**Inside-mounted platform lift for an unoccupied power chair or scooter**

**Who and why**
- Van drivers who can walk a few steps but can't lift a power chair.
- The lift takes the empty chair from the road behind the van into the cargo area, and carries it there.

**Chair**
- Up to 159 kg, its centre of gravity up to 100 mm fore or aft of the platform's middle.
- Wheels within 850 x 620 mm.
- It drives on and off forwards. Ramp 10 degrees at most, step 15 mm at most.
- Tied down at four points.

**Van**
- Cargo floor up to 650 mm above the road.
- Bumper edge up to 300 mm behind the closed door's inside face.
- Stowed space: 1,200 mm long, 1,300 mm wide, 950 mm high.
- No drilling. Two old seat anchors remain: 12 mm bars lying across the van, 45 mm below the floor, 720 to 1,000 mm apart, 900 to 1,050 mm in from the door.
- Floor uneven by up to 10 mm.
- 12 V supply on a 25 A breaker.

**Use**
- 60 s at most each way, fully loaded, on slopes to 3 degrees.
- It moves only while a button is held. Without power it holds its load and can be wound by hand.
- It travels loaded, over bumps that double the load's weight.
- Damp, road salt, -20 to 50 °C.
- Lift mass 110 kg at most.
- Platform removable with hand tools, four fasteners at most.

**Making**
- 1,500 a year, by a steel fabricator.
- No casting or press tools; one small plastics mould at most.

The designer's answer:

**Getting past the bumper from a 1,200 mm space**

I design for 1,560 N (159 kg).

First, which way does the chair ride? Lengthwise, a 971 mm platform plus the 367 mm that tower and slide need behind it makes 1,338 mm, which is too long. The tower would also block one end, so the user would have to reverse off. Crosswise, the platform is 716 mm deep and open at both ends.

A scissor lift would need something to stand on, and behind the bumper there is only road. So I hang the platform from a tower that travels out with it. The rearmost part that descends lies 783 mm behind the stowed front edge. Adding 300 mm for the bumper gives a slide of at least 1,083 mm, and I take 1,140. A single sliding beam would need that plus 372 mm between its supporting wheels, or 1,512 mm. Two slides of 570 mm fit: a stage in the base, and a carriage in the stage.

The tower has the same problem standing up. One joint of 850 mm stroke needs 850 + 180 roller spacing + 31 roller diameter = 1,061 mm of track, and the space is 950 mm high. Two joints of 425 mm need 636, so the tracks are 650 mm long. That gives a mast, a middle car and a lower car, with four rollers in each joint.

**Where the overhung load goes**

With the slide out, the load hangs 852 mm beyond the front base wheels. The next pair is 372 mm further in, so the front pair carries 1,560 x 1,224 / 372 = 5,130 N. I put these wheels almost over two levelling pads, so that most of this force goes straight to the floor. The pads adjust 15 mm in and 20 mm out for the uneven floor. The base then tries to tip about them, and a slotted steel leg 910 mm further in holds it down: 1,560 x 860 / 910 = 1,470 N, or about 740 N on each of two J-hooks, before the lift's own weight. The hooks slide in the leg's slots to suit the anchors, and nothing is drilled.

The rails are 30 x 80 x 2 mm tube. The stage is four 5 mm channels, back to back in pairs, so that base wheels run outside and carriage wheels inside. They carry 1,330 Nm on about 32,400 mm³, or 41 MPa. Their flanges also bend locally, under 2,650 N at each front carriage wheel and more off centre, which has to be worked out before release. Every wheel runs between two flanges with 1 mm of play and can therefore bear up or down. I set the carriage's axles 0.45 mm toward their loaded flanges, so that the play there doesn't tilt the platform.

In the tower, strap and load are 410 mm apart. That makes 640 Nm, and over the 180 mm roller spacing about 1,780 N a roller, or some 2,100 N with the platform's weight. These forces act on the track flanges and twist the tracks. The web between the mast's tracks is therefore 4 mm S355, like the tracks. I estimate 190 MPa in it, and 230 with the chair off centre, still to be tested. The middle car's tracks are twisted too, and their web is only 2.5 mm S235: its stress isn't known yet, and may call for the mast's sheet. The side load goes to acetal pads in the axle ends: the strap stands 8 mm off the middle, so 1,560 x 108 / 180 = 940 N, or 9 MPa. Shims under the pads take up the scatter of the weldments.

The platform hangs by two pins in U-slots and is locked by two bolts. If the chair stands 100 mm off centre, one 31.75 mm square upright takes nearly all the moment, about 600 Nm with the deck's weight. On 2,840 mm³ that is at most 211 MPa, so it is S355 with a 3 mm wall. The deck is one 2.5 mm sheet with both ends bent down 7.5 degrees as ramps. A 5 mm deck would add 13 kg and break the mass limit.

**Two motors, no clever electronics**

A telescopic screw would suit a two-joint tower badly. A 25 mm polyester strap works at any extension and winds onto a 76 mm spool. It can only pull, which I come back to below. Its worm gearmotor gives 32 Nm at 27 rpm, through 10 and 30 teeth. On the bare core that torque pulls 32 x 3 / 0.0208 = 4.6 kN, less than a third of the strap's 15 kN.

One motor drives both slides. Its sprocket runs along a chain fixed to the base, and the chain's other run draws the carriage, so the carriage moves at twice the stage's speed. At 25 Nm it pulls 1,620 N in the chain, or 810 N at the platform.

Self-locking worms hold both motions while nothing shakes them, and both motors have a hand override. Shaken, a worm can creep, so each motor has a spring-applied brake on its tail that holds 60 Nm at the output. A bump doubles the chair's 1,560 N and the platform's 360 or so, and asks 3,840 x 0.031 / 3 = 40 Nm of the lift motor. On the slide, 60 Nm hold 1,940 N. That is three quarters of the weight of chair and lift together, and more than a van pulling away puts on it. Each brake lets go with its motor's current or by a lever, and the override's shaft runs through it. Relays and three limit switches set the order: DOWN slides out, then lowers; UP does the reverse. The travel switches trip 8 mm or more before the steel stops, which leaves room to coast. A spring draws the top switch's limit plate down with about 5 N, besides its own weight of 4 N, for if it stuck, UP would slide the lowered platform into the bumper.

The travel motor and its brake draw 180 / 12 = 15 A, and the van's 25 A breaker would let them be overloaded by two thirds. So they have a hand-reset 16 A breaker of their own, in the control box's lid. A key lock in the hand control closes a main relay on the relay board; with the key out, neither motor has current.

**Coming home under load**

The empty deck is set 0.5 degrees nose-up. I estimate that full load droops it 1.7 degrees, so it would scrape the base rails on its way in. I let it slide there, on 2 mm laminate strips bonded with elastic adhesive. I estimate that nylon would grow 9 mm over the strip's 1,047 mm in warm, damp air.

At the end of the slide, coned pins enter the rear ends of the platform's arms, and forks on the arms close over tongues on the base. Over a bump, with the chair 100 mm off centre, the nearer tongue takes about 1,500 N. At its bend that gives 1,500 x 49.5 / 250 = 297 MPa, against 355. That is for one bump; fatigue at the bend and its weld is still to be calculated.

**Making 1,500 a year**

Nearly everything is laser-cut and bent sheet, sawn tube or turned bar, welded in jigs and powder coated. Tracks, stage channels and tongues need S355MC, because plain S355 doesn't bear their tight bends; the buyer must order it by that name. The holes for the sprockets' bolts and the winch's pins are reamed or drilled after welding. Wheels and rollers are turned C45, zinc plated, with pressed bronze bushes. The one mould goes to the ABS control box, which has 1.5 degrees of draft. Motors with their brakes, chains, pinions, switches, the 16 A breaker, the return spring, strap, levelling pads, tie-downs and fasteners are bought.

**Putting it together**

1. Weld and coat the frames; press in the bushes.
2. Fit the base wheels. Fit motor, sprockets and chain to the stage, roll in the carriage, and screw on the front end plate, which is loose for this reason.
3. Build spool, motor and chain into the tower, lower the two cars over the mast from above, anchor the strap, and hook in the limit plate's spring.
4. Bolt the tower to the carriage with four nuts, wire it, hang the platform and set its tilt.
5. Roll the stage into the base, then fix and tension the slide chains.
6. Add leg, hooks, pads and tie-downs.

**Check against the brief**

The two changes named under the weak spots aren't in the model below yet, and each of them holds up its release.

- Load: frames worked at 1,560 N. To be proved by test.
- Chair: met. The deck is 969 x 710 mm inside and its ramps 7.5 degrees. The step is 4 mm, or about 10 at the front while the empty deck stands nose-up. Four cam-buckle straps hold the chair.
- Floor height: met, the platform reaches 726 mm below the cargo floor, against 650.
- Bumper: met, 357 mm against 300.
- Stowed space: met, 1,092 x 1,140 x about 840 mm against 1,200 x 1,300 x 950. The supply plug adds a little to the length.
- Anchors: met. The hooks set 707 to 1,100 mm apart. Where the leg's bolts would fall between two slots, the lift moves up to 20 mm inward, and the bumper leaves 57.
- Uneven floor: met, the pads adjust 15 mm or more either way against 10.
- Mass: met as drawn, 100 kg against 110. The switch and clamp still to come must fit in the rest.
- Time: met by calculation. 32 s for the lift and 14 s for the slide make about 47 s.
- Current: 235 W for the lift motor and 10 W for its brake make 20.4 A at 12 V, inside the van's breaker. I estimate 27 Nm with the load centred and 31 off centre, out of 32. That is thin and must be tested. If it falls short, the spool's sprocket needs more teeth, for which the time leaves 13 s.
- 3 degree slope: to be tested. I estimate up to 630 N to slide in over the strips, and the slope adds about 110, against 810. Should those 70 N be used up, the travel motor must be stronger, and its breaker larger.
- Hold-to-run: not shown. The relay circuit must be drawn so that letting go of the button cuts both motors.
- Hand winding: met, by each motor's override and brake lever.
- Holding without power: met by calculation, with 60 Nm of brake against 40 over a bump.
- Bumps, salt and temperature: to be tested.
- Platform removal: met, two bolts against four, with the slide run out.

Weak spots that must go: nothing but the user ends the descent, and DOWN held too long winds the strap on backwards. A switch that feels the strap go slack must stop the lowering, also where the platform catches on the bumper and could drop. Where its lever can feel the strap at every height, and how it joins the relays' order, has to be worked out. The door end stands on its pads without a fastening. A clamp on the door sill must hold it, against a pull in hard braking that has to be worked out, and it must be checked that the door still shuts over it. The wheels run on plain bushes, at 10 MPa from the centred load alone. An off-centre chair and the lift's own weight add to that. The full pressure stays open, and if it's too much for sintered bronze, lined steel bushes must replace it. The motors' suppression capacitors sit on the relay board, so the first samples need an emission test.

design.py (build123d, millimetres) builds the pieces and their assembly, and ends with product, the parts list, where each made piece names the folder of its shop programs. Its other words: bodies: what moves as one, the first standing still; joins: how the copies of a body hold; joints: a tree, each at 0 in the pose drawn; holds_by: the pair that keeps a setting, or hand, or load; stops: copies that meet at the end of a range; couples: gears, screws, belts and cables; followers: pushed along until they touch; cables: drawn only; order: each copy with the way it comes from, and how far; show: about six seconds of the product at work; stands: false if it is held, hung or bolted down; mounted: what a wall, door or bench holds; carries: the load of its use; yearly: how many are made in a year; spec: the ratings, loads, sizes and flows of such a product. Part 1 of 3:

FILE: design.py
"""Inside-mounted platform lift for a power chair, 159 kg, shown stowed.

x runs across the vehicle from its middle, y inward from the platform's front rail, z up from the hooks' lowest point.
"""
from math import acos, asin, atan2, cos, degrees, hypot, pi, radians, sin, tan

from build123d import *


RIGHT, LEFT, BACK, FRONT, UP, DOWN = (1, 0, 0), (-1, 0, 0), (0, 1, 0), (0, -1, 0), (0, 0, 1), (0, 0, -1)
SIDES = (-1, 1)
LOW = (Align.CENTER, Align.CENTER, Align.MIN)
CUT = Mode.SUBTRACT
OPEN_DOWN = Plane((0, 0, 0), x_dir=RIGHT, z_dir=BACK)
CLEAR = {3: 3.4, 4: 4.5, 5: 5.5, 6: 6.6, 10: 10.5, 12: 13}
LOCK_WASHER = {4: (4.3, 8, 0.5), 6: (6.4, 11, 0.7)}  # DIN 6798 J (bore, outside, thickness), under the screws with a short grip

# Floor mounting
LEG_L, LEG_W, LEG_H, LEG_T, LEG_LIP, LEG_Y, LEG_TOP = 1140, 64, 25, 3, 14, 988, 81
LEG_SLOT, LEG_PITCH, SLOT_W = 210, 226, 13.5
CLAMP_L, CLAMP_H, BRACKET_T, WASHER_T = 50, 19, 4, 3
HOOK_X, HOOK_TOP, HOOK_D = 372, 107, 10
HOOK_SHANK, HOOK_KINK, HOOK_OFFSET, HOOK_TURN, HOOK_TIP, HOOK_R = 61, 14, 24, 160, 22, 12

# Base
RAIL_X, RAIL_Y, RAIL_Z = 154, 36, 120  # inner face, door end, underside
RAIL_L, RAIL_W, RAIL_H, RAIL_T, RAIL_R = 1047, 30, 80, 2, 4
RAIL_OUT, BASE_REAR = RAIL_X + RAIL_W, RAIL_Y + RAIL_L
REAR_PLATE_Y = BASE_REAR - 5  # set in for its fillet welds
PLATE_T = 6
FLANGE_L, FLANGE_W, FLANGE_PITCH = 312, 38, 98
BOLT_X = RAIL_OUT + FLANGE_W / 2
PAD_Y, PAD_T = 78, 10
FLOOR_Z, PAD_D, PAD_STUD = LEG_TOP - LEG_H, 60, 66  # levelling pads of the mounting kit, on the same floor as the leg
STRIP_W, STRIP_T, STRIP_RAMP = 22, 2, 40
AXLE_YS, AXLE_Z = (70, 442, 752), 168
AXLE_D, AXLE_HEAD, JOURNAL_D, JOURNAL_L, WHEEL_W = 20, (24, 3), 15.95, 17, 23
WHEEL_D, WHEEL_BEVEL = 49, 7  # 1 mm of play in the bent channel; the bevel clears its radius and centres the tread on the bush
AXLE_SET = 0.45
AXLE_TAP, RECESS_D = 15, 24
BUSH_BORE, BUSH_D, BUSH_L = 16, 20, 16  # sintered bush ISO 2795
LOCK_Y, LOCK_PIN_D, LOCK_PIN_L, LOCK_CONE = BASE_REAR - FLANGE_L, 22, 71, 26  # rear travel lock
TONGUE_Y, TONGUE_L, TONGUE_T, TONGUE_TOP, TONGUE_PLAY = 90, 60, 5, RAIL_Z + RAIL_H - RAIL_R, 1.5  # front travel lock
FORK_Y, FORK_L, FORK_T, FORK_MOUTH = 56, 110, 10, 35
TRAY_X, TRAY_Y, TRAY_L, TRAY_H = 16, 340, 700, 10
LOOM_D, LOOM_XS, LOOM_YS, LOOM_BEND_Y = 10, (30, 144), (1022, 722), 712  # the supply's loop, clipped to the stage and to the base
INLET_X, INLET_Z, INLET_L = 136, RAIL_Z + 7, 23  # its tail lies under the stage's path

# Middle stage
STAGE_Y, STAGE_L, STAGE_STROKE = 222, 837, 570  # stroke between the limit switches
OVERTRAVEL = 8  # from there to the steel stops, for stage and carriage, at both ends
BEAM_X, BEAM_H, BEAM_W, BEAM_T, BEAM_R = 117, 60, 30, 5, 7.5
STAGE_REAR, STAGE_Z, STAGE_TOP = STAGE_Y + STAGE_L, AXLE_Z - BEAM_H / 2, AXLE_Z + BEAM_H / 2
TIE_W, TIE_T, TIE_SCREW_X, COVER_SCREW = 25, 12, 50, (55, 17)
COVER_W, COVER_T, END_T = 140, 1.5, 5
RISER_IN = 12  # the supply rises through the cover this far from its rear edge
BRACKET_X, BRACKET_W, BRACKET_Y, BRACKET_TOP = -42, 50, 975, 315
BRACKET_MID = BRACKET_X + BRACKET_W / 2
GUARD_Y, GUARD_Z, GUARD_SKIRT, GUARD_SCREW_ZS = (BRACKET_Y + STAGE_REAR) / 2, STAGE_TOP + 4, 12, (240, 298)
ANCHOR_Y, ANCHOR_L, ANCHOR_H, ANCHOR_T, EYE_OUT = 357, 80, 40, 5, 18
CROSS_BAR_YS = (ANCHOR_Y, 740)
ANCHOR_SCREWS = [(BRACKET_MID - 14, s * 18) for s in SIDES]

# Drives: roller chain ANSI 35 (pitch, roller seat, plate height, overall width)
PITCH, SEAT_R, LINK_H, CHAIN_W, TOOTH_T = 9.525, 2.6, 9, 11, 4
PINION_TEETH, STAGE_TEETH, SPOOL_TEETH = 10, 14, 30  # 10 is the least that takes a keyed 12 mm shaft
TRAVEL_CENTRES, LIFT_CENTRES = 104.5, 149  # 34 and 52 links
SHAFT_D, KEY_W, KEY_L, KEY_Z = 12, 4, 18, 24  # parallel key DIN 6885
DRIVE_Y, IDLER_Y, PINION_OUT, RUN_GAP = 1030, 268, 17, 16
NIP_GAP, NIP_Z, WINDOW = 31, 134, (14, 11.5)  # guards round the stage's sprockets
RUN_X = BRACKET_X + PINION_OUT + RUN_GAP
PIN_D, SMALL_BUSH_D, HUB_D, HUB_SEAT, HUB_L = 10, 14, 24, 20, 37.4
MOTOR_PCD, MOTOR_HOLE, MOTOR_BOSS = 50.8, 36, 62
BRAKE_D, BRAKE_L = 60, 36  # spring-applied brake on each motor's tail
TAKE_UP, KEY_HOLE = 3, 14  # the motors slide in slots to tighten their chains; holes opposite pass their screws
TRAVEL_SCREWS, LIFT_SCREWS = (  # turned so that a hex key passes the chain
    [(MOTOR_PCD / 2 * cos(radians(first + a)), MOTOR_PCD / 2 * sin(radians(first + a))) for a in (0, 120, 240)] for first in (45, 90))
TRAVEL_Z = AXLE_Z + TRAVEL_CENTRES

# Carriage
SADDLE_Y, SADDLE_W, SADDLE_H, SADDLE_TOP, SADDLE_END = 783, 170, 75, 227, 1027
SADDLE_IN, SADDLE_FRONT, SADDLE_REAR = SADDLE_W / 2 - PLATE_T, STAGE_Y + STAGE_STROKE + OVERTRAVEL, STAGE_REAR - OVERTRAVEL
CARRIAGE_AXLES = [(828, AXLE_Z - AXLE_SET), (1024, AXLE_Z + AXLE_SET)]
CHAIN_BAR_Y, CHAIN_BAR_Z, LUG_Y, LUG_PINS = 947, 175, 942.5, 36.5  # slide chains of 79 links
CABLE_HOLE = (48, 175)
FOOT_W, FOOT_L, FOOT_T = 130, 157, 12
FOOT_TOP = SADDLE_TOP + FOOT_T
STUDS = [(s * 50, y) for s in SIDES for y in (16, 139)]

# Tower
CAR_Y, CAR_W, CAR_D, CAR_T, CAR_LIP, CAR_Z, CAR_TOP = 717, 165, 53, 3, 26, 210, 888
TRACK_W, TRACK_H, TRACK_T, TRACK_L, TRACK_STROKE = 40, 20, 4, 650, 425
TRACK_Z = CAR_TOP - TRACK_L
TOP_SPARE = 5  # from the stowed height to the steel stop
MIDDLE_Z = TRACK_Z - TOP_SPARE
AXLE_PLATE_T, AXLE_PLATE_W, ROLLER_D, ROLLER_W, ROLLER_BEVEL = 5, 30, 31, 16.5, 3.5
THRUST_D, THRUST_SEAT, THRUST_OUT = 12, 5, 0.7  # side guides in the axles' ends, 0.3 from the track's web
THRUST_SHIM = 1  # under each side guide: packs of 0.3 to 1.7 set that gap to the weldments' real widths
NEST = TRACK_H + 1.5 + AXLE_PLATE_T  # from one member's track to the next
MIDDLE_X, MIDDLE_Y = CAR_W / 2 - CAR_T - NEST, CAR_Y + CAR_D / 2
MAST_X, MAST_Y = MIDDLE_X - NEST, MIDDLE_Y + 6.5  # the cars swing 3 mm toward the mast under load
BEND_GAP = 0.4  # the housing's plates stand on the bends of the mast's tracks
MAST_REAR = MAST_Y + TRACK_W / 2 - BEND_GAP
ROLLER_RISE, ROLLER_SPAN = ROLLER_D / 2 + TRACK_STROKE, 180
ROLLER_Z, ROLLER_AXLES = TRACK_Z + ROLLER_RISE, [(AXLE_SET, 0), (-AXLE_SET, ROLLER_SPAN)]
UP_STOP_Y, UP_SPARE = 8, TOP_SPARE + 2  # screws that keep the middle car from riding up
UP_STOP_Z = ROLLER_Z + ROLLER_SPAN + UP_SPARE + ((ROLLER_D / 2 + 2) ** 2 - (UP_STOP_Y - AXLE_SET) ** 2) ** 0.5
WEB_T, WEB_TOP, MAST_WEB_Z, MAST_LAP, MIDDLE_LAP = 2.5, CAR_TOP - 10, 278, 0.86, 2.19  # the webs reach into the tracks' bends
STOP_T, STRAP_BAR_T, STRAP_BAR_H, STRAP_SCREW_X, STRAP_SCREW_UP = 8, 10, 20, 66, 2
STRAP_BAR_Y, STRAP_BAR_Z = CAR_Y + CAR_D - CAR_T - STRAP_BAR_T / 2, MIDDLE_Z - STOP_T - STRAP_BAR_H / 2
HOUSING_W, HOUSING_L, HOUSING_H, HOUSING_KNEE, TOP_SLOPE, LEAN, HOUSING_R = 64, 155, 342, 114, 25, 7.5, 45
HOUSING_IN = HOUSING_W - 2 * BRACKET_T
LIFT_Y, LIFT_Z, SPOOL_Y, GUIDE_Y, GUIDE_Z, GUIDE_D = 860, 322, 848, 782.5, 260, 24  # spool and strap roller
SPOOL_Z = LIFT_Z + (LIFT_CENTRES**2 - (LIFT_Y - SPOOL_Y) ** 2) ** 0.5
LIFT_CHAIN_X = PINION_OUT - HOUSING_W / 2
SPOOL_L, SPOOL_SEAT, CORE_D, SPOOL_D, COIL_D, STRAP_MEAN_R = 51.4, 30, 40, 76, 63, 28
SPOOL_FLAT = 13  # from the axis: the strap's end, tab and screw lie within the core's circle
STRAP_X, STRAP_W, STRAP_T = 8, 25, 1.5
HEAD_Z, HEAD_REAR = 675, MAST_REAR + TRACK_H
LIMIT_W, LIMIT_NOSE = 50, CAR_Y - 5
LIMIT_L, LIMIT_LIFT, LIMIT_SPARE, LIMIT_BOLT_ZS = 170, 3, TOP_SPARE + 2, (758, 868)  # rear leg and bolts
ADJUSTER_T, ADJUSTER_Z, ADJUSTER_SCREWS = 2, 712, [(s * 14, 728) for s in SIDES]
SPRING_X, SPRING_Y, SPRING_Z, SPRING_D = -17, HEAD_REAR + 0.5 + BRACKET_T + ADJUSTER_T / 2, HEAD_Z + 9, 4  # the limit plate's return spring, from its lug's top
HANGER_W, HANGER_T, HANG_BOLT_Z, HANG_PIN_Z, HANG_PIN_D, UPRIGHT_TOP = 30, 12, 278, 340, 12, 360
TILT_Y, TILT_Z, TILT_W, TILT_T = 756, 228, 30, 10  # screws that set the platform's angle about its pins

# Controls: V3 micro switch with roller lever (body, holes, lever), its strikers, relay board and its box
SWITCH_L, SWITCH_W, SWITCH_T, SWITCH_HOLES, SWITCH_TAB = 28, 16, 10, [(-11.1, -13.15), (11.1, -2.85)], 10
LEVER_PIVOT, LEVER_RUN, LEVER_RISE, LEVER_R = (-12, 1), 26, 9, 3
LEVER_PUSH, LEVER_STROKE = 4, 6  # it changes over at 2
LEVER_TOP = LEVER_PIVOT[1] + LEVER_RISE + LEVER_R
TOP_SWITCH_Z = ADJUSTER_Z - LIMIT_LIFT + LEVER_PUSH - LEVER_TOP
STRIKER_X, STRIKER_Z, STRIKER_L, STRIKER_RAMP = SADDLE_IN - SWITCH_T / 2, 183, 82, 30
BOX_Y, BOX_Z, BOX_W, BOX_L, BOX_H, BOX_T, BOX_DRAFT = 856, 350, 116, 150, 56, 2.5, 1.5
BOX_SCREWS = [(0, s * (BOX_L / 2 + 8)) for s in SIDES]
BOX_SLEEVE_D = 6  # steel sleeves in the box's ears take the screws' preload off the plastic
BREAKER_AT, BREAKER_HOLE, BREAKER_L = (-24, 40), 16.5, 32  # in the box's lid, clear above the relay board
BOARD_W, BOARD_L, BOARD_T, SPACER_L = 100, 136, 2.4, 8
BOARD_SCREWS = [(a * 45, b * 63) for a in SIDES for b in SIDES]
CONNECTOR_X = 43
ENTRY_L, ENTRY_H, ENTRY_Z, PENDANT_Y, PENDANT_Z = 116, 21, 14, 800, 500
ENTRIES = dict(zip(("travel motor", "inner switch", "outer switch", "supply", "hand control", "top switch", "lift motor"), range(-48, 49, 16)))
POWER_D, SIGNAL_D, CLIP_T, CLIP_ARM, CORD_CLIP = 7, 5, 1, 12, (880, 440)
POWER_R, SIGNAL_R = 24, 16  # the leads' bends: over 3 diameters
LEAD_D = {entry: POWER_D if entry in ("travel motor", "supply", "lift motor") else SIGNAL_D for entry in ENTRIES}

# Platform
PLAT_Z, PLAT_L, PLAT_W, SIDE_T, SIDE_H, SIDE_END = 180, 971, 716, 3, 78, 52
DECK_T, FLAT_X, RAMP = 2.5, 269, 7.5
ARM_X, ARM, TUBE_T, TUBE_R, CROSS_W, CROSS_H, UPRIGHT = 252.5, 30, 3, 4, 30, 50, 31.75
RAMP_SLOTS = [(66 + 38 * i, 137 * j) for i in range(4) for j in range(-2, 3)]
DECK_HOLES = [(s * 234, y) for s in SIDES for y in (-131, -95, 86, 122)]
DECK_PILOTS = [(s * 111, y) for s in SIDES for y in (-202, -178)] + [(33, 161), (33, 172)]
TIE_DOWN_X, TIE_DOWN_Z, SPARE_HOLE_X, TAB_T, TAB_Z = 473, 29, 425, 3, 28
HANG_PLAY = 0.5  # on either side of each upright, which is welded in a jig
SLEEVE_D, SLEEVE_HOLE, SLEEVE_T, SLEEVE_L = 20, 20.5, 2, UPRIGHT + 2 * HANG_PLAY  # its bore lets the tilt screws set the deck up to 1.8 degrees nose-up before the bolts clamp it
WEBBING_Z, BUCKLE_Y, EYE_Y = 14, 125, 250
UPRIGHT_X, UPRIGHT_Y = CAR_W / 2 + HANGER_T + HANG_PLAY + UPRIGHT / 2, PLAT_W + UPRIGHT / 2
UPRIGHT_OUT, ARM_OUT, DECK_Z = UPRIGHT_X + UPRIGHT / 2, ARM_X + ARM / 2, PLAT_Z + ARM
HANGER_OUT, ARM_IN, ARM_Z = CAR_W / 2 + HANGER_T, ARM_X - ARM / 2, PLAT_Z + ARM / 2


def at(x, y, z, up=UP, along=None):
    """A place whose z axis points along up; on a side wall its x axis points inward and its y axis up or down."""
    return Location(Plane((x, y, z), x_dir=along or (BACK if up[0] else RIGHT), z_dir=up))


def drill(d, *points, on=Plane.XY, depth=None):
    with Locations(on), Locations(*points):
        Hole(d / 2, depth)


def folded(t, r, *points):
    """Section of bent sheet, by its thickness, inside radius and middle line."""
    with BuildSketch() as section:
        with BuildLine():
            FilletPolyline(*points, radius=r + t / 2)
        trace(line_width=t)
    return section.sketch


def channel(w, h, t, r, lip=0):
    """Bent channel, by its outside sizes; the back lies on the x axis."""
    a = (w - t) / 2
    half = [(a, t / 2), (a, h - t / 2), (w / 2 - lip, h - t / 2)] if lip else [(a, t / 2), (a, h)]
    return folded(t, r, *[(-x, y) for x, y in half[::-1]], *half)


def pitch_r(teeth):
    return PITCH / 2 / sin(pi / teeth)


def tip_r(teeth):
    return PITCH / 2 * (0.6 + 1 / tan(pi / teeth))


def toothed(teeth):
    """Sprocket outline: round roller seats with flanks at 30 degrees."""
    a = radians(30)
    with BuildSketch() as gap:
        Circle(SEAT_R)
        root, mouth = (-SEAT_R * sin(a), SEAT_R * cos(a)), (3, SEAT_R / cos(a) + 3 * tan(a))
        Polygon(root, (root[0], -root[1]), (mouth[0], -mouth[1]), mouth, align=None)
    with BuildSketch() as wheel:
        Circle(tip_r(teeth))
        with PolarLocations(pitch_r(teeth), teeth):
            add(gap.sketch, mode=CUT)
    return wheel.sketch


def box_section(w, h, t, r):
    with BuildSketch() as section:
        RectangleRounded(w, h, r)
        RectangleRounded(w - 2 * t, h - 2 * t, r - t, mode=CUT)
    return section.sketch


def bevelled_wheel(d, w, bevel):
    """Adds a wheel's blank to the part being built; the bevel faces the track's web."""
    revolved((0, 0), (d - 2, 0), (d, 1), (d, w - bevel), (d - 2 * bevel, w), (0, w))


def revolved(*points):
    """Revolves (diameter, z) points about z into the part being built."""
    with BuildSketch(Plane.XZ) as half:
        Polygon(*[(d / 2, z) for d, z in points], align=None)
    revolve(half.sketch, Axis.Z)


# ---------------------------------------------------------------- floor mounting

def make_leg():
    with BuildPart() as p:
        extrude(channel(LEG_W, LEG_H, LEG_T, LEG_T, LEG_LIP), LEG_L / 2, both=True)
        with BuildSketch(Plane.XZ), GridLocations(0, LEG_PITCH, 1, 5):
            SlotOverall(LEG_SLOT, SLOT_W, rotation=90)
        extrude(amount=-LEG_T, mode=CUT)
    return p.part


def make_leg_clamp(bolt=12):
    with BuildPart() as p:
        extrude(channel(LEG_W + 2 * BRACKET_T + 1, CLAMP_H, BRACKET_T, BRACKET_T), CLAMP_L / 2, both=True)
        drill(CLEAR[bolt], (0, 0), on=Plane.XZ)
    return p.part


def make_hook_clamp():
    return make_leg_clamp(10)


def make_plate_washer():
    with BuildPart() as p:
        with BuildSketch():
            RectangleRounded(30, 58, 2)
        extrude(amount=WASHER_T)
        drill(CLEAR[12], (0, 0))
    return p.part


def make_j_hook():
    with BuildPart() as p:
        with BuildLine(Plane.YZ) as path:
            shank = Line((0, 0), (0, -HOOK_SHANK))
            kink = JernArc(shank @ 1, shank % 1, HOOK_R, -HOOK_KINK)
            neck = Line(kink @ 1, kink @ 1 + (kink % 1) * HOOK_OFFSET)
            bow = JernArc(neck @ 1, neck % 1, HOOK_R, HOOK_TURN)
            Line(bow @ 1, bow @ 1 + (bow % 1) * HOOK_TIP)
        with BuildSketch():
            Circle(HOOK_D / 2)
        sweep(path=path.wire())
    return p.part


# ---------------------------------------------------------------- base

def make_base_rail():
    with BuildPart() as p:
        extrude(box_section(RAIL_W, RAIL_H, RAIL_T, RAIL_R), RAIL_L)
        drill(AXLE_D, *[(AXLE_Z + AXLE_SET - RAIL_Z - RAIL_H / 2, RAIL_L + RAIL_Y - y) for y in AXLE_YS], on=Plane.YZ)
        drill(CLEAR[12], (0, BASE_REAR - PAD_Y), on=Plane.XZ.offset(RAIL_H / 2), depth=RAIL_T)
    return p.part


def make_rear_plate():
    """Origin level with the power inlet."""
    with BuildPart() as p:
        with Locations((0, -15)):
            Box(2 * RAIL_X, RAIL_Z + RAIL_H - INLET_Z + 15, SIDE_T, align=(Align.CENTER, Align.MIN, Align.MIN))
        drill(16.5, (INLET_X, 0))
    return p.part


def make_cross_bar():
    with BuildPart() as p:
        Box(2 * RAIL_OUT - 2 * RAIL_R, 60, PLATE_T, align=LOW)
        drill(CLEAR[6], *ANCHOR_SCREWS)
        drill(4, (LOOM_XS[1] - CLIP_ARM, LOOM_YS[1] - CROSS_BAR_YS[1]))
    return p.part


def make_cable_tray():
    """The supply's loop rolls in it, under the stage; origin on the underside, at the door end"""
    with BuildPart() as p:
        extrude(Plane.XZ * channel(RAIL_X - TRAY_X, TRAY_H, COVER_T, COVER_T), TRAY_L, dir=BACK)
        drill(CLEAR[4], (LOOM_XS[1] - CLIP_ARM - (RAIL_X + TRAY_X) / 2, LOOM_YS[1] - TRAY_Y))
    return p.part


def make_flange():
    with BuildPart() as p:
        with BuildSketch() as s:
            Rectangle(FLANGE_W, FLANGE_L)
            fillet(s.vertices().group_by(Axis.X)[-1], 12)
            with GridLocations(0, FLANGE_PITCH, 1, 3):
                SlotOverall(90, SLOT_W, rotation=90, mode=CUT)
        extrude(amount=PLATE_T)
    return p.part


def make_sill_foot():
    """Tapped M12 for the levelling pad, which screws 15 mm in or 20 mm out."""
    with BuildPart() as p:
        with BuildSketch():
            RegularPolygon(RAIL_W / 2 - RAIL_T, 6, major_radius=False, rotation=90)
        extrude(amount=PAD_T)
        drill(12, (0, 0))
    return p.part


def make_axle(length, tapped):
    """Wheel axle; z = 0 is the shoulder. Its head locates it for welding."""
    head, end = AXLE_HEAD[0], -length - AXLE_HEAD[1]
    with BuildPart() as p:
        revolved((0, end), (head, end), (head, -length), (AXLE_D, -length), (AXLE_D, 0),
                 (JOURNAL_D, 0), (JOURNAL_D, JOURNAL_L - 0.5), (JOURNAL_D - 1, JOURNAL_L), (0, JOURNAL_L))
        if tapped:
            drill(6, (0, 0, JOURNAL_L), depth=AXLE_TAP)
    return p.part


BASE_SHOULDER, CARRIAGE_SHOULDER = BEAM_X + BEAM_T + WHEEL_W + 0.8, BEAM_X - BEAM_T - WHEEL_W - 0.8


def make_base_axle():
    return make_axle(RAIL_OUT - BASE_SHOULDER, True)

def make_carriage_axle():
    return make_axle(CARRIAGE_SHOULDER - SADDLE_IN, False)


def make_wheel():
    with BuildPart() as p:
        bevelled_wheel(WHEEL_D, WHEEL_W, WHEEL_BEVEL)
        with Locations((0, 0, WHEEL_W)):
            CounterBoreHole(BUSH_D / 2, RECESS_D / 2, WHEEL_W - ROLLER_W)
    return p.part


def make_lock_arm():
    """Stands on the flange and is welded up the rail's whole wall; origin on the lock pin."""
    wall, foot, top, r = RAIL_OUT - ARM_X, RAIL_Z + PLATE_T - ARM_Z, RAIL_Z + RAIL_H - RAIL_R - ARM_Z, LOCK_PIN_D / 2 + 9
    with BuildPart() as p:
        with BuildSketch() as s:
            Polygon((wall, foot), (wall + 20, foot), (r, -r), (r, r), (-r, r), (wall, top), align=None)
            fillet(s.vertices().group_by(Axis.X)[-1], 10)
        extrude(amount=PLATE_T / 2, both=True)
        drill(LOCK_PIN_D + 0.3, (0, 0))
    return p.part


def make_lock_pin():
    """Its cone finds the open end of the platform's arm from 8 mm off; z = 0 is the lock arm's face."""
    d, tail = LOCK_PIN_D, -PLATE_T - 5
    return make_turned((0, tail), (d, tail), (d, LOCK_PIN_L - LOCK_CONE), (8, LOCK_PIN_L), (0, LOCK_PIN_L))

def make_lock_tongue():
    """Its edge guides the platform's arm sideways, and the arm's fork grips it when stowed; origin on the rail's wall, level with its top."""
    t, reach, lead_in = TONGUE_T, ARM_IN - TONGUE_PLAY - RAIL_OUT, (12, 24)
    with BuildPart() as p:
        extrude(Plane.XZ * folded(t, 1.5 * t, (t / 2, -40), (t / 2, -t / 2), (reach, -t / 2)), TONGUE_L / 2, both=True)
        with BuildSketch():
            corner = Polygon((reach, -TONGUE_L / 2), (reach, lead_in[1] - TONGUE_L / 2), (reach - lead_in[0], -TONGUE_L / 2), align=None)
            mirror(corner, Plane.XZ)
        extrude(amount=-t, mode=CUT)
    return p.part


def make_chain_anchor():
    """Holds both slide chains, and is the stage's stop at either end."""
    with BuildPart() as p:
        extrude(Plane.YZ * channel(ANCHOR_L, ANCHOR_H, ANCHOR_T, ANCHOR_T), BRACKET_W / 2 + 4, both=True)
        drill(6, *[(x - BRACKET_MID, y) for x, y in ANCHOR_SCREWS])
        drill(CLEAR[6], (RUN_X - BRACKET_MID, AXLE_Z - pitch_r(STAGE_TEETH) - RAIL_Z), on=Plane.XZ)
    return p.part


# ---------------------------------------------------------------- middle stage

def make_stage_channel():
    """Bent to a gauge, within 0.4 between the flanges."""
    with BuildPart() as p:
        extrude(channel(BEAM_H, BEAM_W, BEAM_T, BEAM_R), STAGE_L / 2, both=True)
    return p.part


def make_end_plate():
    """Origin on the inner face, level with the channels' underside; two tabs carry the cover."""
    t = END_T
    with BuildPart() as p:
        with Locations((0, -t / 2, -5)):
            Box(2 * BEAM_X, t, BEAM_H - 7, align=LOW)
        for s in SIDES:
            tab = folded(t, t, (-t / 2, 40), (-t / 2, BEAM_H - t / 2), (28, BEAM_H - t / 2))
            extrude(Plane.YZ.offset(s * COVER_SCREW[0]) * tab, 10, both=True)
            drill(4, (s * COVER_SCREW[0], COVER_SCREW[1]))
            drill(CLEAR[6], (s * TIE_SCREW_X, TIE_T / 2), on=Plane.XZ)
    return p.part


def make_striker():
    """Cam that a travel switch's roller runs on under; origin on the end plate, level with the cam's face"""
    nose, foot = 9, (10, -18)
    with BuildPart() as p:
        with BuildSketch() as s:
            Polygon((0, foot[1]), foot, (foot[0], 0), (STRIKER_L, 0), (STRIKER_L + nose, nose * tan(radians(STRIKER_RAMP))), (STRIKER_L + nose, 10), (0, 10), align=None)
            fillet(s.vertices().sort_by_distance((foot[0], 0))[0], 2.5)
        extrude(amount=END_T / 2, both=True)
    return p.part


def make_clip_lug():
    """Hangs from the rear end plate into the cable tray; origin on the clip's screw"""
    with BuildPart() as p:
        with Locations((-10, -CLIP_ARM - 3)):
            Box(STAGE_REAR - LOOM_YS[0] + 10, 30, BRACKET_T, align=(Align.MIN, Align.MIN, Align.MAX))
        drill(4, (0, 0))
    return p.part


def make_stage_tie():
    with BuildPart() as p:
        Box(2 * (BEAM_X - BEAM_W), TIE_W, TIE_T, align=LOW)
        drill(6, *[(s * TIE_SCREW_X, TIE_T / 2) for s in SIDES], on=Plane.XZ)
    return p.part


def motor_seat(on, screws, way):
    """The hole for a motor's pinion and the slots for its screws, which run along y away from the driven sprocket."""
    with BuildSketch(on) as seat:
        Circle(MOTOR_HOLE / 2)
        for x, y in screws:
            run = -y if abs(x) < MOTOR_HOLE / 3 else way * TAKE_UP  # the slot that points at the hole opens into it
            SlotCenterPoint((x, y + run / 2), (x, y), CLEAR[6])
    return seat.sketch


def make_motor_plate():
    t, top = BRACKET_T, BRACKET_TOP - AXLE_Z - BRACKET_T / 2
    with BuildPart() as p:
        section = Plane.XZ.offset(DRIVE_Y - STAGE_REAR) * folded(t, t, (t / 2, -BEAM_H / 2), (t / 2, top), (BRACKET_W, top))
        extrude(section, STAGE_REAR - BRACKET_Y, dir=FRONT)
        drill(PIN_D, (0, 0), on=Plane.YZ)
        extrude(motor_seat(Plane.YZ.shift_origin((0, 0, TRAVEL_CENTRES)), TRAVEL_SCREWS, 1), t, mode=CUT)
    return p.part


def make_bracket_side():
    with BuildPart() as p:
        with Locations((BRACKET_Y - DRIVE_Y, -BEAM_H / 2)):
            Box(STAGE_REAR - BRACKET_Y, BRACKET_TOP - BRACKET_T - STAGE_Z, BRACKET_T, align=Align.MIN)
        drill(PIN_D, (0, 0))
        drill(KEY_HOLE, *[(y, TRAVEL_CENTRES + z) for y, z in TRAVEL_SCREWS])
        drill(4, *[(GUARD_Y - DRIVE_Y, z - AXLE_Z) for z in GUARD_SCREW_ZS])
    return p.part


def make_chain_guard():
    """Closes the motor bracket in front and behind"""
    with BuildPart() as p:
        width = STAGE_REAR - BRACKET_Y + 2 * COVER_T + 2
        extrude(channel(width, BRACKET_W - 3, COVER_T, COVER_T), BRACKET_TOP - GUARD_Z)
        with Locations((width / 2, 6)):
            Box(COVER_T, BRACKET_W - 9, GUARD_SKIRT, align=(Align.MAX, Align.MIN, Align.MAX))  # reaches down to the end plate
        drill(CLEAR[4], *[(0, z - GUARD_Z) for z in GUARD_SCREW_ZS], on=Plane.XZ)
    return p.part


def make_nip_guard(way, floor, top):
    """Floor and wall between a sprocket's side plates, with a window for each chain run; origin on the sprocket's axis"""
    t, wall, z = COVER_T, way * (NIP_GAP + COVER_T / 2), NIP_Z - AXLE_Z + COVER_T / 2
    with BuildPart() as p:
        extrude(Plane.YZ * folded(t, t, (-way * floor, z), (wall, z), (wall, top - AXLE_Z)), BRACKET_W / 2 - BRACKET_T, both=True)
        with Locations(*[(RUN_X - BRACKET_MID, wall, s * pitch_r(STAGE_TEETH)) for s in SIDES]):
            Box(WINDOW[0], 2 * t, WINDOW[1], mode=CUT)
    return p.part


def make_drive_guard():
    return make_nip_guard(-1, STAGE_REAR - DRIVE_Y - 1, BRACKET_TOP - 9)


def make_idler_guard():
    return make_nip_guard(1, IDLER_Y - STAGE_Y - TIE_W - 2, STAGE_TOP - 1)


def make_idler_lug():
    """Notched over the stage's tie; its rear edge meets the chain anchor."""
    front, rear = STAGE_Y - IDLER_Y, ANCHOR_Y - ANCHOR_L / 2 - OVERTRAVEL - IDLER_Y
    with BuildPart() as p:
        with Locations((front, -BEAM_H / 2)):
            Box(rear - front, BEAM_H - 10, BRACKET_T, align=Align.MIN)
            Box(TIE_W + 2, TIE_T + 2, BRACKET_T, align=Align.MIN, mode=CUT)
        drill(PIN_D, (0, 0))
    return p.part


def make_sprocket_hub():
    a = (RUN_GAP - TOOTH_T) / 2
    with BuildPart() as p:
        Cylinder(HUB_SEAT / 2, HUB_L)
        Cylinder(HUB_D / 2, 2 * a)
        drill(SMALL_BUSH_D, (0, 0))
    return p.part


def make_sprocket(teeth, bore):
    with BuildPart() as p:
        extrude(toothed(teeth), TOOTH_T / 2, both=True)
        drill(bore, (0, 0))
    return p.part


def make_stage_sprocket():
    return make_sprocket(STAGE_TEETH, HUB_SEAT + 0.2)


def make_stage_cover():
    """Origin in the middle of the top face."""
    with BuildPart() as p:
        extrude(OPEN_DOWN * channel(COVER_W, 10, COVER_T, COVER_T), STAGE_L / 2, both=True)
        with Locations((BRACKET_MID, STAGE_L / 2)):
            Box(BRACKET_W + 4, 2 * (STAGE_REAR - BRACKET_Y + 2), 10, mode=CUT)
        drill(CLEAR[4], *[(a * COVER_SCREW[0], b * (STAGE_L / 2 - COVER_SCREW[1])) for a in SIDES for b in SIDES])
        drill(LOOM_D + 4, (LOOM_XS[0], STAGE_L / 2 - RISER_IN))
    return p.part


# ---------------------------------------------------------------- carriage

def lever_angle(push):
    """Degrees that a switch's lever turns as its roller is pushed in."""
    length = hypot(LEVER_RUN, LEVER_RISE)
    return degrees(asin(LEVER_RISE / length) - asin((LEVER_RISE - push) / length))


ROLLER_AHEAD = LEVER_PIVOT[0] + (LEVER_RISE - LEVER_PUSH) / tan(atan2(LEVER_RISE, LEVER_RUN) - radians(lever_angle(LEVER_PUSH)))
SWITCHES = [at(0, HEAD_REAR + SWITCH_T / 2, TOP_SWITCH_Z, FRONT),  # top, outer and inner
            at(STRIKER_X, STAGE_Y + STAGE_STROKE + STRIKER_L - ROLLER_AHEAD, STRIKER_Z + LEVER_PUSH - LEVER_TOP, RIGHT, BACK),
            at(STRIKER_X, STAGE_REAR - STRIKER_L + ROLLER_AHEAD, STRIKER_Z + LEVER_PUSH - LEVER_TOP, LEFT, FRONT)]
SWITCH_SCREWS = [(place * Pos(u, v)).position for place in SWITCHES for u, v in SWITCH_HOLES]


def make_saddle():
    """Origin on the top face, at the front edge."""
    length, nose = SADDLE_REAR - SADDLE_Y, SADDLE_FRONT - SADDLE_Y
    with BuildPart() as p:
        extrude(OPEN_DOWN * channel(SADDLE_W, SADDLE_H, PLATE_T, 8), length, dir=BACK)
        with Locations((0, length)):
            Box(SADDLE_W, 2 * (SADDLE_REAR - SADDLE_END), 70, mode=CUT)
        with Locations((0, 0, -SADDLE_H)):
            Box(SADDLE_W, 2 * nose, 104, mode=CUT)  # the nose carries the tower out past the stage's end
        with BuildSketch(), Locations((BRACKET_MID, length)):
            RectangleRounded(BRACKET_W + 8, 2 * (STAGE_REAR - BRACKET_Y + 5), 4)
        extrude(amount=-PLATE_T, mode=CUT)
        drill(10, *STUDS)
        drill(16, CABLE_HOLE)
        drill(AXLE_D + 0.2, *[(y - SADDLE_Y, z - SADDLE_TOP) for y, z in CARRIAGE_AXLES], on=Plane.YZ)
        drill(3, *[(v.Y - SADDLE_Y, v.Z - SADDLE_TOP) for v in SWITCH_SCREWS[2:]], on=Plane.YZ.offset(SADDLE_W / 2), depth=PLATE_T)
    return p.part


def make_chain_bar():
    with BuildPart() as p:
        Box(2 * SADDLE_IN, 30, PLATE_T, align=LOW)
    return p.part


def make_chain_lug():
    rise = AXLE_Z + pitch_r(STAGE_TEETH) - CHAIN_BAR_Z - PLATE_T
    with BuildPart() as p:
        with Locations((0, -rise)):
            Box(LUG_PINS + 10, rise + 5, TOOTH_T, align=(Align.CENTER, Align.MIN, Align.CENTER))
        drill(3.7, *[(s * LUG_PINS / 2, 0) for s in SIDES])  # ANSI 35 connecting links
    return p.part


# ---------------------------------------------------------------- tower

def make_tower_foot():
    with BuildPart() as p:
        with BuildSketch():
            RectangleRounded(FOOT_W, FOOT_L, 3, align=(Align.CENTER, Align.MIN))
        extrude(amount=FOOT_T)
        drill(CLEAR[10], *STUDS)
    return p.part


def on_slope(run):
    """Point on the housing's top edge, from its front bottom corner."""
    return run, HOUSING_H - run * tan(radians(TOP_SLOPE))


CREST = on_slope((HOUSING_L - (HOUSING_H - HOUSING_KNEE) * tan(radians(LEAN))) / (1 - tan(radians(TOP_SLOPE)) * tan(radians(LEAN))))
TIE_SEATS = [(on_slope(102), (0, sin(radians(TOP_SLOPE)), cos(radians(TOP_SLOPE)))), ((HOUSING_L, HOUSING_KNEE - 20), BACK), ((HOUSING_L, 22), BACK)]
TIE_SCREWS = [(s * 17, 0) for s in SIDES]


def on_housing(y, z):
    return y - MAST_REAR, z - FOOT_TOP


def housing_blank():
    with BuildPart() as p:
        with BuildSketch() as s:
            Polygon((0, 0), (HOUSING_L, 0), (HOUSING_L, HOUSING_KNEE), CREST, (0, HOUSING_H), align=None)
            fillet(s.vertices().sort_by(Axis.Y)[-2], HOUSING_R)
        extrude(amount=BRACKET_T)
        drill(PIN_D + 0.2, on_housing(SPOOL_Y, SPOOL_Z), on_housing(GUIDE_Y, GUIDE_Z))
    return p.part


def make_housing_plate():
    """Carries the lift motor."""
    with BuildPart() as p:
        add(housing_blank())
        extrude(motor_seat(Plane.XY.shift_origin(on_housing(LIFT_Y, LIFT_Z)), LIFT_SCREWS, -1), BRACKET_T, mode=CUT)
    return p.part


def make_housing_side():
    """Carries the control box"""
    with BuildPart() as p:
        add(housing_blank())
        drill(KEY_HOLE, *[on_housing(LIFT_Y + y, LIFT_Z + z) for y, z in LIFT_SCREWS])
        drill(4, on_housing(*CORD_CLIP), *[on_housing(BOX_Y + y, BOX_Z + z) for y, z in BOX_SCREWS])
        drill(3, *[on_housing(BOX_Y + y, BOX_Z + z) for y, z in BOARD_SCREWS])
    return p.part


def make_housing_tie():
    with BuildPart() as p:
        with Locations((0, 0, -BRACKET_T)):
            Box(HOUSING_IN, 20, BRACKET_T, align=LOW)
        drill(4, *TIE_SCREWS)
    return p.part


def make_chain_cover():
    with BuildPart() as p:
        with BuildSketch(Plane.YZ):
            with BuildLine():
                edge = FilletPolyline((HOUSING_L, 6), (HOUSING_L, HOUSING_KNEE), CREST, on_slope(6), radius=[3, HOUSING_R])
                offset(edge, COVER_T, side=Side.RIGHT)
            make_face()
        extrude(amount=HOUSING_W / 2, both=True)
        for (y, z), way in TIE_SEATS:
            drill(CLEAR[4], *TIE_SCREWS, on=at(0, y, z, way) * Pos(0, 0, COVER_T), depth=COVER_T)
    return p.part


def make_track():
    """Bent to a gauge, within 0.4 between the flanges."""
    with BuildPart() as p:
        extrude(channel(TRACK_W, TRACK_H, TRACK_T, TRACK_T), TRACK_L)
        drill(4, (UP_STOP_Y, UP_STOP_Z - TRACK_Z), on=Plane.XZ)
    return p.part


def make_track_stop():
    with BuildPart() as p:
        Box(TRACK_W, TRACK_H, STOP_T, align=(Align.CENTER, Align.MIN, Align.MAX))
    return p.part


def make_mast_web():
    """Of the tracks' own sheet: it holds them against the rollers' twist, and closes the front of the housing"""
    with BuildPart() as p:
        Box(2 * (MAST_X + MAST_LAP), WEB_TOP - MAST_WEB_Z, TRACK_T, align=(Align.CENTER, Align.MIN, Align.MIN))
    return p.part


def make_mast_head():
    """Rolled channel, welded by its flanges to the mast's web"""
    with BuildPart() as p:
        with BuildSketch():
            Rectangle(TRACK_W, TRACK_H, align=(Align.CENTER, Align.MIN))
            with Locations((0, TRACK_T)):
                Rectangle(TRACK_W - 2 * TRACK_T, TRACK_H, align=(Align.CENTER, Align.MIN), mode=CUT)
        extrude(amount=WEB_TOP - HEAD_Z)
        drill(4, *[(0, z - HEAD_Z) for z in LIMIT_BOLT_ZS], on=Plane.XZ)
        drill(3, *[(-v.X, v.Z - HEAD_Z) for v in SWITCH_SCREWS[:2]], on=Plane.XZ)
    return p.part


def make_limit_plate():
    """Lifted by the lower car's front wall, which it overlaps by 8; its leg is twice as long as its nose, so it can't cock. Origin in the inside corner."""
    t = BRACKET_T
    with BuildPart() as p:
        extrude(Plane.YZ * folded(t, t, (LIMIT_NOSE - 0.5 - HEAD_REAR, t / 2), (t / 2, t / 2), (t / 2, -LIMIT_L)), LIMIT_W / 2, both=True)
        with BuildSketch(Plane.XZ), Locations(*[(0, z - CAR_TOP + (LIMIT_LIFT - LIMIT_SPARE) / 2) for z in LIMIT_BOLT_ZS]):
            SlotOverall(LIMIT_LIFT + LIMIT_SPARE + 5.3, 5.3, rotation=90)
        extrude(amount=-t, mode=CUT)
        drill(4, *[(x, z - CAR_TOP) for x, z in ADJUSTER_SCREWS], on=Plane.XZ)
    return p.part


def make_limit_adjuster():
    """Its lower edge presses the top switch; the slots set it 3 mm either way"""
    with BuildPart() as p:
        with BuildSketch():
            RectangleRounded(LIMIT_W - 6, 26, 2, align=(Align.CENTER, Align.MIN))
            with Locations(*[(x, z - ADJUSTER_Z) for x, z in ADJUSTER_SCREWS]):
                SlotOverall(CLEAR[4] + 6, CLEAR[4], rotation=90, mode=CUT)
        extrude(amount=ADJUSTER_T)
        drill(2.5, (-SPRING_X, 3.25))  # for the return spring's hook
    return p.part


def make_spring_lug():
    """Holds the lower hook of the limit plate's return spring, beside the top switch"""
    with BuildPart() as p:
        Box(3, 10, 8, align=(Align.CENTER, Align.MIN, Align.MAX))
        drill(2.5, (SPRING_Y - HEAD_REAR, -3), on=Plane.YZ)
    return p.part

def make_middle_web():
    with BuildPart() as p:
        Box(2 * (MIDDLE_X + MIDDLE_LAP), WEB_TOP - MIDDLE_Z, WEB_T, align=(Align.CENTER, Align.MIN, Align.MIN))
    return p.part


def make_axle_plate():
    with BuildPart() as p:
        with BuildSketch(), Locations((0, ROLLER_SPAN / 2)):
            SlotOverall(ROLLER_SPAN + 42, AXLE_PLATE_W, rotation=90)
        extrude(amount=AXLE_PLATE_T / 2, both=True)
        drill(BUSH_BORE, *ROLLER_AXLES)
    return p.part


def make_roller_axle():
    """z = 0 is the axle plate's face; the foot lies sunk for a plug weld."""
    with BuildPart() as p:
        with Locations((0, 0, 1.5 - AXLE_PLATE_T)):
            Cylinder(JOURNAL_D / 2, ROLLER_W + AXLE_PLATE_T - 1.5, align=LOW)
        chamfer(p.edges().sort_by(Axis.Z)[-1], 0.5)
        drill(THRUST_D, (0, 0, ROLLER_W), depth=THRUST_SEAT)
    return p.part


def make_thrust_pad():
    """Takes an off-centre load on the track's web, in place of the roller's steel face"""
    with BuildPart() as p:
        Cylinder(THRUST_D / 2 - 0.05, THRUST_SEAT - THRUST_SHIM + THRUST_OUT, align=LOW)
        chamfer(p.edges().filter_by(GeomType.CIRCLE), 0.3)
    return p.part


def make_roller():
    with BuildPart() as p:
        bevelled_wheel(ROLLER_D, ROLLER_W, ROLLER_BEVEL)
        drill(BUSH_D, (0, 0))
    return p.part


def make_lower_car():
    with BuildPart() as p:
        extrude(channel(CAR_W, CAR_D, CAR_T, CAR_T, CAR_LIP), CAR_TOP - CAR_Z)
        drill(CLEAR[6], *[(s * STRAP_SCREW_X, STRAP_BAR_Z + STRAP_SCREW_UP - CAR_Z) for s in SIDES], on=Plane.XZ.offset(CAR_T - CAR_D), depth=CAR_T)
    return p.part

def make_hanger_bar():
    """Origin on the locking bolt."""
    with BuildPart() as p:
        with BuildSketch() as s:
            with Locations((-HANGER_W / 2, TILT_Z - TILT_W / 2 - HANG_BOLT_Z)):
                Rectangle(HANGER_W, UPRIGHT_TOP - TILT_Z + TILT_W / 2, align=Align.MIN)
                Rectangle(TILT_Y + TILT_T - UPRIGHT_Y + HANGER_W / 2, TILT_W, align=Align.MIN)  # heel for the tilt lug
            with Locations((0, HANG_PIN_Z - HANG_BOLT_Z + 20 - HANG_PIN_D / 2)):
                SlotOverall(40, HANG_PIN_D + 0.3, rotation=90, mode=CUT)
            fillet(s.vertices().group_by(Axis.Y)[-1], 2)
        extrude(amount=HANGER_T / 2, both=True)
        drill(12, (0, 0))
    return p.part


def make_tilt_lug():
    with BuildPart() as p:
        Box(2 * (UPRIGHT_X - HANGER_OUT), TILT_W, TILT_T, align=LOW)
        drill(10, (0, 0))
    return p.part


def make_strap_bar():
    with BuildPart() as p:
        with BuildSketch(Plane.YZ):
            RectangleRounded(STRAP_BAR_T, STRAP_BAR_H, 2)
        extrude(amount=STRAP_SCREW_X + 9, both=True)
        drill(6, *[(s * STRAP_SCREW_X, STRAP_SCREW_UP) for s in SIDES], on=Plane.XZ)
    return p.part


SPOOL_CHEEKS = (STRAP_X - STRAP_W / 2 - 0.5, STRAP_X + STRAP_W / 2 + 0.5)


def make_spool():
    (a, b), end, seat = SPOOL_CHEEKS, SPOOL_L / 2, LIFT_CHAIN_X + TOOTH_T / 2
    with BuildPart() as p:
        revolved((0, -end), (SPOOL_SEAT, -end), (SPOOL_SEAT, seat), (CORE_D, seat), (CORE_D, a - 3), (SPOOL_D, a - 3), (SPOOL_D, a),
                 (CORE_D, a), (CORE_D, b), (SPOOL_D, b), (SPOOL_D, b + 3), (SPOOL_SEAT, b + 3), (SPOOL_SEAT, end), (0, end))
        drill(SMALL_BUSH_D, (0, 0))
        with Locations((SPOOL_FLAT, 0, STRAP_X)):
            Box(CORE_D, CORE_D, b - a, align=(Align.MIN, Align.CENTER, Align.CENTER), mode=CUT)
        drill(5, (0, STRAP_X), on=Plane.YZ.offset(SPOOL_FLAT), depth=SPOOL_FLAT)
    return p.part


def make_spool_sprocket():
    return make_sprocket(SPOOL_TEETH, SPOOL_SEAT + 0.2)


def make_strap_tab():
    with BuildPart() as p:
        with BuildSketch():
            RectangleRounded(STRAP_W - 1, 14, 2)
        extrude(amount=WEB_T)
        drill(CLEAR[5], (0, 0))
    return p.part


def make_strap_roller():
    with BuildPart() as p:
        Cylinder(GUIDE_D / 2, HOUSING_IN - 1)
        chamfer(p.edges().filter_by(GeomType.CIRCLE), 1)
        drill(PIN_D + 0.2, (0, 0))
    return p.part


def make_box_floor():
    """Closes the control box against the chain case"""
    with BuildPart() as p:
        with BuildSketch():
            RectangleRounded(BOX_W, BOX_L, 7)
            SlotOverall(BOX_L + 32, 18, rotation=90)
        extrude(amount=-COVER_T)
        drill(CLEAR[4], *BOX_SCREWS)
        drill(CLEAR[3], *BOARD_SCREWS)
    return p.part


def box_outside():
    with BuildPart() as p:
        with BuildSketch():
            RectangleRounded(BOX_W, BOX_L, 7)
        extrude(amount=BOX_H, taper=BOX_DRAFT)
        fillet(p.edges().group_by(Axis.Z)[-1], 4)
        with BuildSketch():
            SlotOverall(BOX_L + 32, 18, rotation=90)
        extrude(amount=BOX_T)
        fillet([e for e in p.edges().filter_by(Axis.X) if e.center().Z == BOX_T], 1)
    return p.part


def make_control_box():
    with BuildPart() as p:
        add(box_outside())
        with BuildSketch():
            RectangleRounded(BOX_W - 2 * BOX_T, BOX_L - 2 * BOX_T, 7 - BOX_T)
        room = extrude(amount=BOX_H - BOX_T, taper=BOX_DRAFT, mode=Mode.PRIVATE)
        add(room.fillet(4 - BOX_T, room.edges().group_by(Axis.Z)[-1]), mode=CUT)
        with BuildSketch(Plane.YZ.offset(BOX_W / 2)) as notch:
            Trapezoid(ENTRY_L, ENTRY_H, 90 - BOX_DRAFT, align=(Align.CENTER, Align.MIN))
            fillet(notch.vertices().group_by(Axis.Y)[-1], 2)
        extrude(amount=6, both=True, mode=CUT)
        drill(BOX_SLEEVE_D + 0.2, *BOX_SCREWS)
        drill(BREAKER_HOLE, BREAKER_AT)
    return p.part


def make_relay_board():
    with BuildPart() as p:
        Box(BOARD_W, BOARD_L, BOARD_T, align=LOW)
        drill(3.2, *BOARD_SCREWS)
    return p.part


# ---------------------------------------------------------------- platform

def make_deck():
    """Origin in the middle of the underside."""
    end = (PLAT_L / 2 - 1, DECK_T / 2 - (PLAT_L / 2 - 1 - FLAT_X) * tan(radians(RAMP)))
    with BuildPart() as p:
        section = folded(DECK_T, DECK_T, (-end[0], end[1]), (-FLAT_X, DECK_T / 2), (FLAT_X, DECK_T / 2), end)
        extrude(Plane.XZ * section, PLAT_W / 2 - SIDE_T, both=True)
        for turn in (0, 180):
            with BuildSketch(Rot(0, 0, turn) * Pos(FLAT_X, 0, DECK_T / 2) * Rot(0, RAMP, 0)), Locations(*RAMP_SLOTS):
                SlotOverall(76, 6, rotation=90)
            extrude(amount=DECK_T, both=True, mode=CUT)
        drill(11, *DECK_HOLES)
        drill(3, *DECK_PILOTS)
    return p.part


def make_front_rail():
    with BuildPart() as p:
        with BuildSketch() as s:
            half = [(PLAT_L / 2, 0), (PLAT_L / 2, SIDE_END), (FLAT_X, SIDE_H)]
            Polygon(*half, *[(-x, z) for x, z in half[::-1]], align=None)
            fillet(s.vertices().group_by(Axis.Y)[1], 14)
            fillet(s.vertices().group_by(Axis.Y)[0], 2)
        extrude(amount=SIDE_T)
        drill(CLEAR[10], *[(s * x, TIE_DOWN_Z) for s in SIDES for x in (TIE_DOWN_X, SPARE_HOLE_X)])
    return p.part


def make_rear_rail():
    with BuildPart() as p:
        add(make_front_rail())
        Box(2 * (ARM_OUT + PLATE_T + 1), 2 * ARM, 2 * SIDE_T, mode=CUT)  # passes over the base
    return p.part


def make_arm():
    with BuildPart() as p:
        extrude(box_section(ARM, ARM, TUBE_T, TUBE_R), PLAT_W + CROSS_W - SIDE_T)
    return p.part


def make_lock_fork():
    """On the arm's inner face. Its mouth finds the lock tongue with the deck 8 mm high or 11 mm low; origin level with the slot"""
    middle, half = TONGUE_TOP - TONGUE_T / 2, (TONGUE_T + TONGUE_PLAY) / 2
    low, high, throat = PLAT_Z + 1 - middle, DECK_Z - 1 - middle, FORK_L - FORK_MOUTH
    with BuildPart() as p:
        with BuildSketch() as s:
            Polygon((0, low), (FORK_L, low), (FORK_L, low + 1.5), (throat, -half), (10, -half), (10, half), (throat, half), (FORK_L, high - 1.5), (FORK_L, high), (0, high), align=None)
            fillet(s.vertices().group_by(Axis.X)[1], 2.5)
        extrude(amount=FORK_T / 2, both=True)
    return p.part


def make_cross_tube():
    with BuildPart() as p:
        extrude(box_section(CROSS_W, CROSS_H, TUBE_T, TUBE_R), (ARM_OUT - UPRIGHT_OUT) / 2, both=True)
    return p.part


def make_gusset():
    """Caps the cross tube and ties it to the arm; origin at the arm's rear bottom corner."""
    with BuildPart() as p:
        with BuildSketch():
            Polygon((0, 0), (0, ARM + CROSS_H), (-CROSS_W + 0.5, ARM + CROSS_H), (-CROSS_W + 0.5, ARM - 3), (-130, ARM - 3), (-130, 0), align=None)
        extrude(amount=PLATE_T / 2, both=True)
    return p.part


def make_upright():
    with BuildPart() as p:
        extrude(box_section(UPRIGHT, UPRIGHT, TUBE_T, TUBE_R), UPRIGHT_TOP - DECK_Z)
        drill(SLEEVE_HOLE, (0, HANG_BOLT_Z - DECK_Z), on=Plane.YZ)
        drill(HANG_PIN_D, (0, HANG_PIN_Z - DECK_Z), on=Plane.YZ)
    return p.part


def make_upright_sleeve():
    """Slides through the upright: the platform bolt clamps it on the hanger bar, and neither crushes the tube nor draws it in"""
    return make_ring(SLEEVE_D - 2 * SLEEVE_T, SLEEVE_D, SLEEVE_L)


def make_tilt_pad():
    with BuildPart() as p:
        Box(20, 36, PLATE_T, align=LOW)
    return p.part


def make_hanger_pin():
    with BuildPart() as p:
        Cylinder(HANG_PIN_D / 2 - 0.025, UPRIGHT + HANGER_T + 2, align=LOW)
        chamfer(p.edges().sort_by(Axis.Z)[-1], 1)
    return p.part


# ---------------------------------------------------------------- bought parts

HEXAGON = {3: 5.5, 4: 7, 6: 10, 8: 13, 10: 16, 12: 18}
NUT_H = {6: 5.2, 8: 6.8, 10: 8.4, 12: 10.8}
ROUND_HEAD = {3: (5.6, 2.4), 4: (7.6, 2.2), 5: (9.5, 2.75), 6: (10.5, 3.3), 10: (17.5, 5.5)}


def hexagon(d, h):
    with BuildSketch() as outline:
        RegularPolygon(HEXAGON[d] / 2, 6, major_radius=False)
    extrude(outline.sketch, h)


def make_bolt(d, length):
    with BuildPart() as p:
        hexagon(d, {10: 6.4, 12: 7.5}[d])
        Cylinder(d / 2, length, align=(Align.CENTER, Align.CENTER, Align.MAX))
    return p.part


def make_screw(d, length):
    w, h = ROUND_HEAD[d]
    with BuildPart() as p:
        revolved((0, -length), (d, -length), (d, 0), (w, 0), (w, 0.3 * h), (0.5 * w, h), (0, h))
    return p.part


def make_nut(d, locking=False):
    with BuildPart() as p:
        hexagon(d, NUT_H[d])
        if locking:
            Cylinder(0.45 * HEXAGON[d], NUT_H[d] + 0.3 * d, align=LOW)
        drill(d, (0, 0))
    return p.part


def make_ring(bore, d, length):
    with BuildPart() as p:
        Cylinder(d / 2, length, align=LOW)
        if bore:
            drill(bore, (0, 0))
    return p.part


def make_turned(*points):
    with BuildPart() as p:
        revolved(*points)
    return p.part


def make_thin_nut(d):
    with BuildPart() as p:
        hexagon(d, d / 2)
        drill(d, (0, 0))
    return p.part


def make_set_screw(d, length):
    return make_turned((0, 0), (0, -length), (d - 1, -length), (d, 0.5 - length), (d, 0))


def make_cap_screw(d, length):
    return make_turned((0, d), (1.75 * d, d), (1.75 * d, 0), (d, 0), (d, -length), (0, -length))
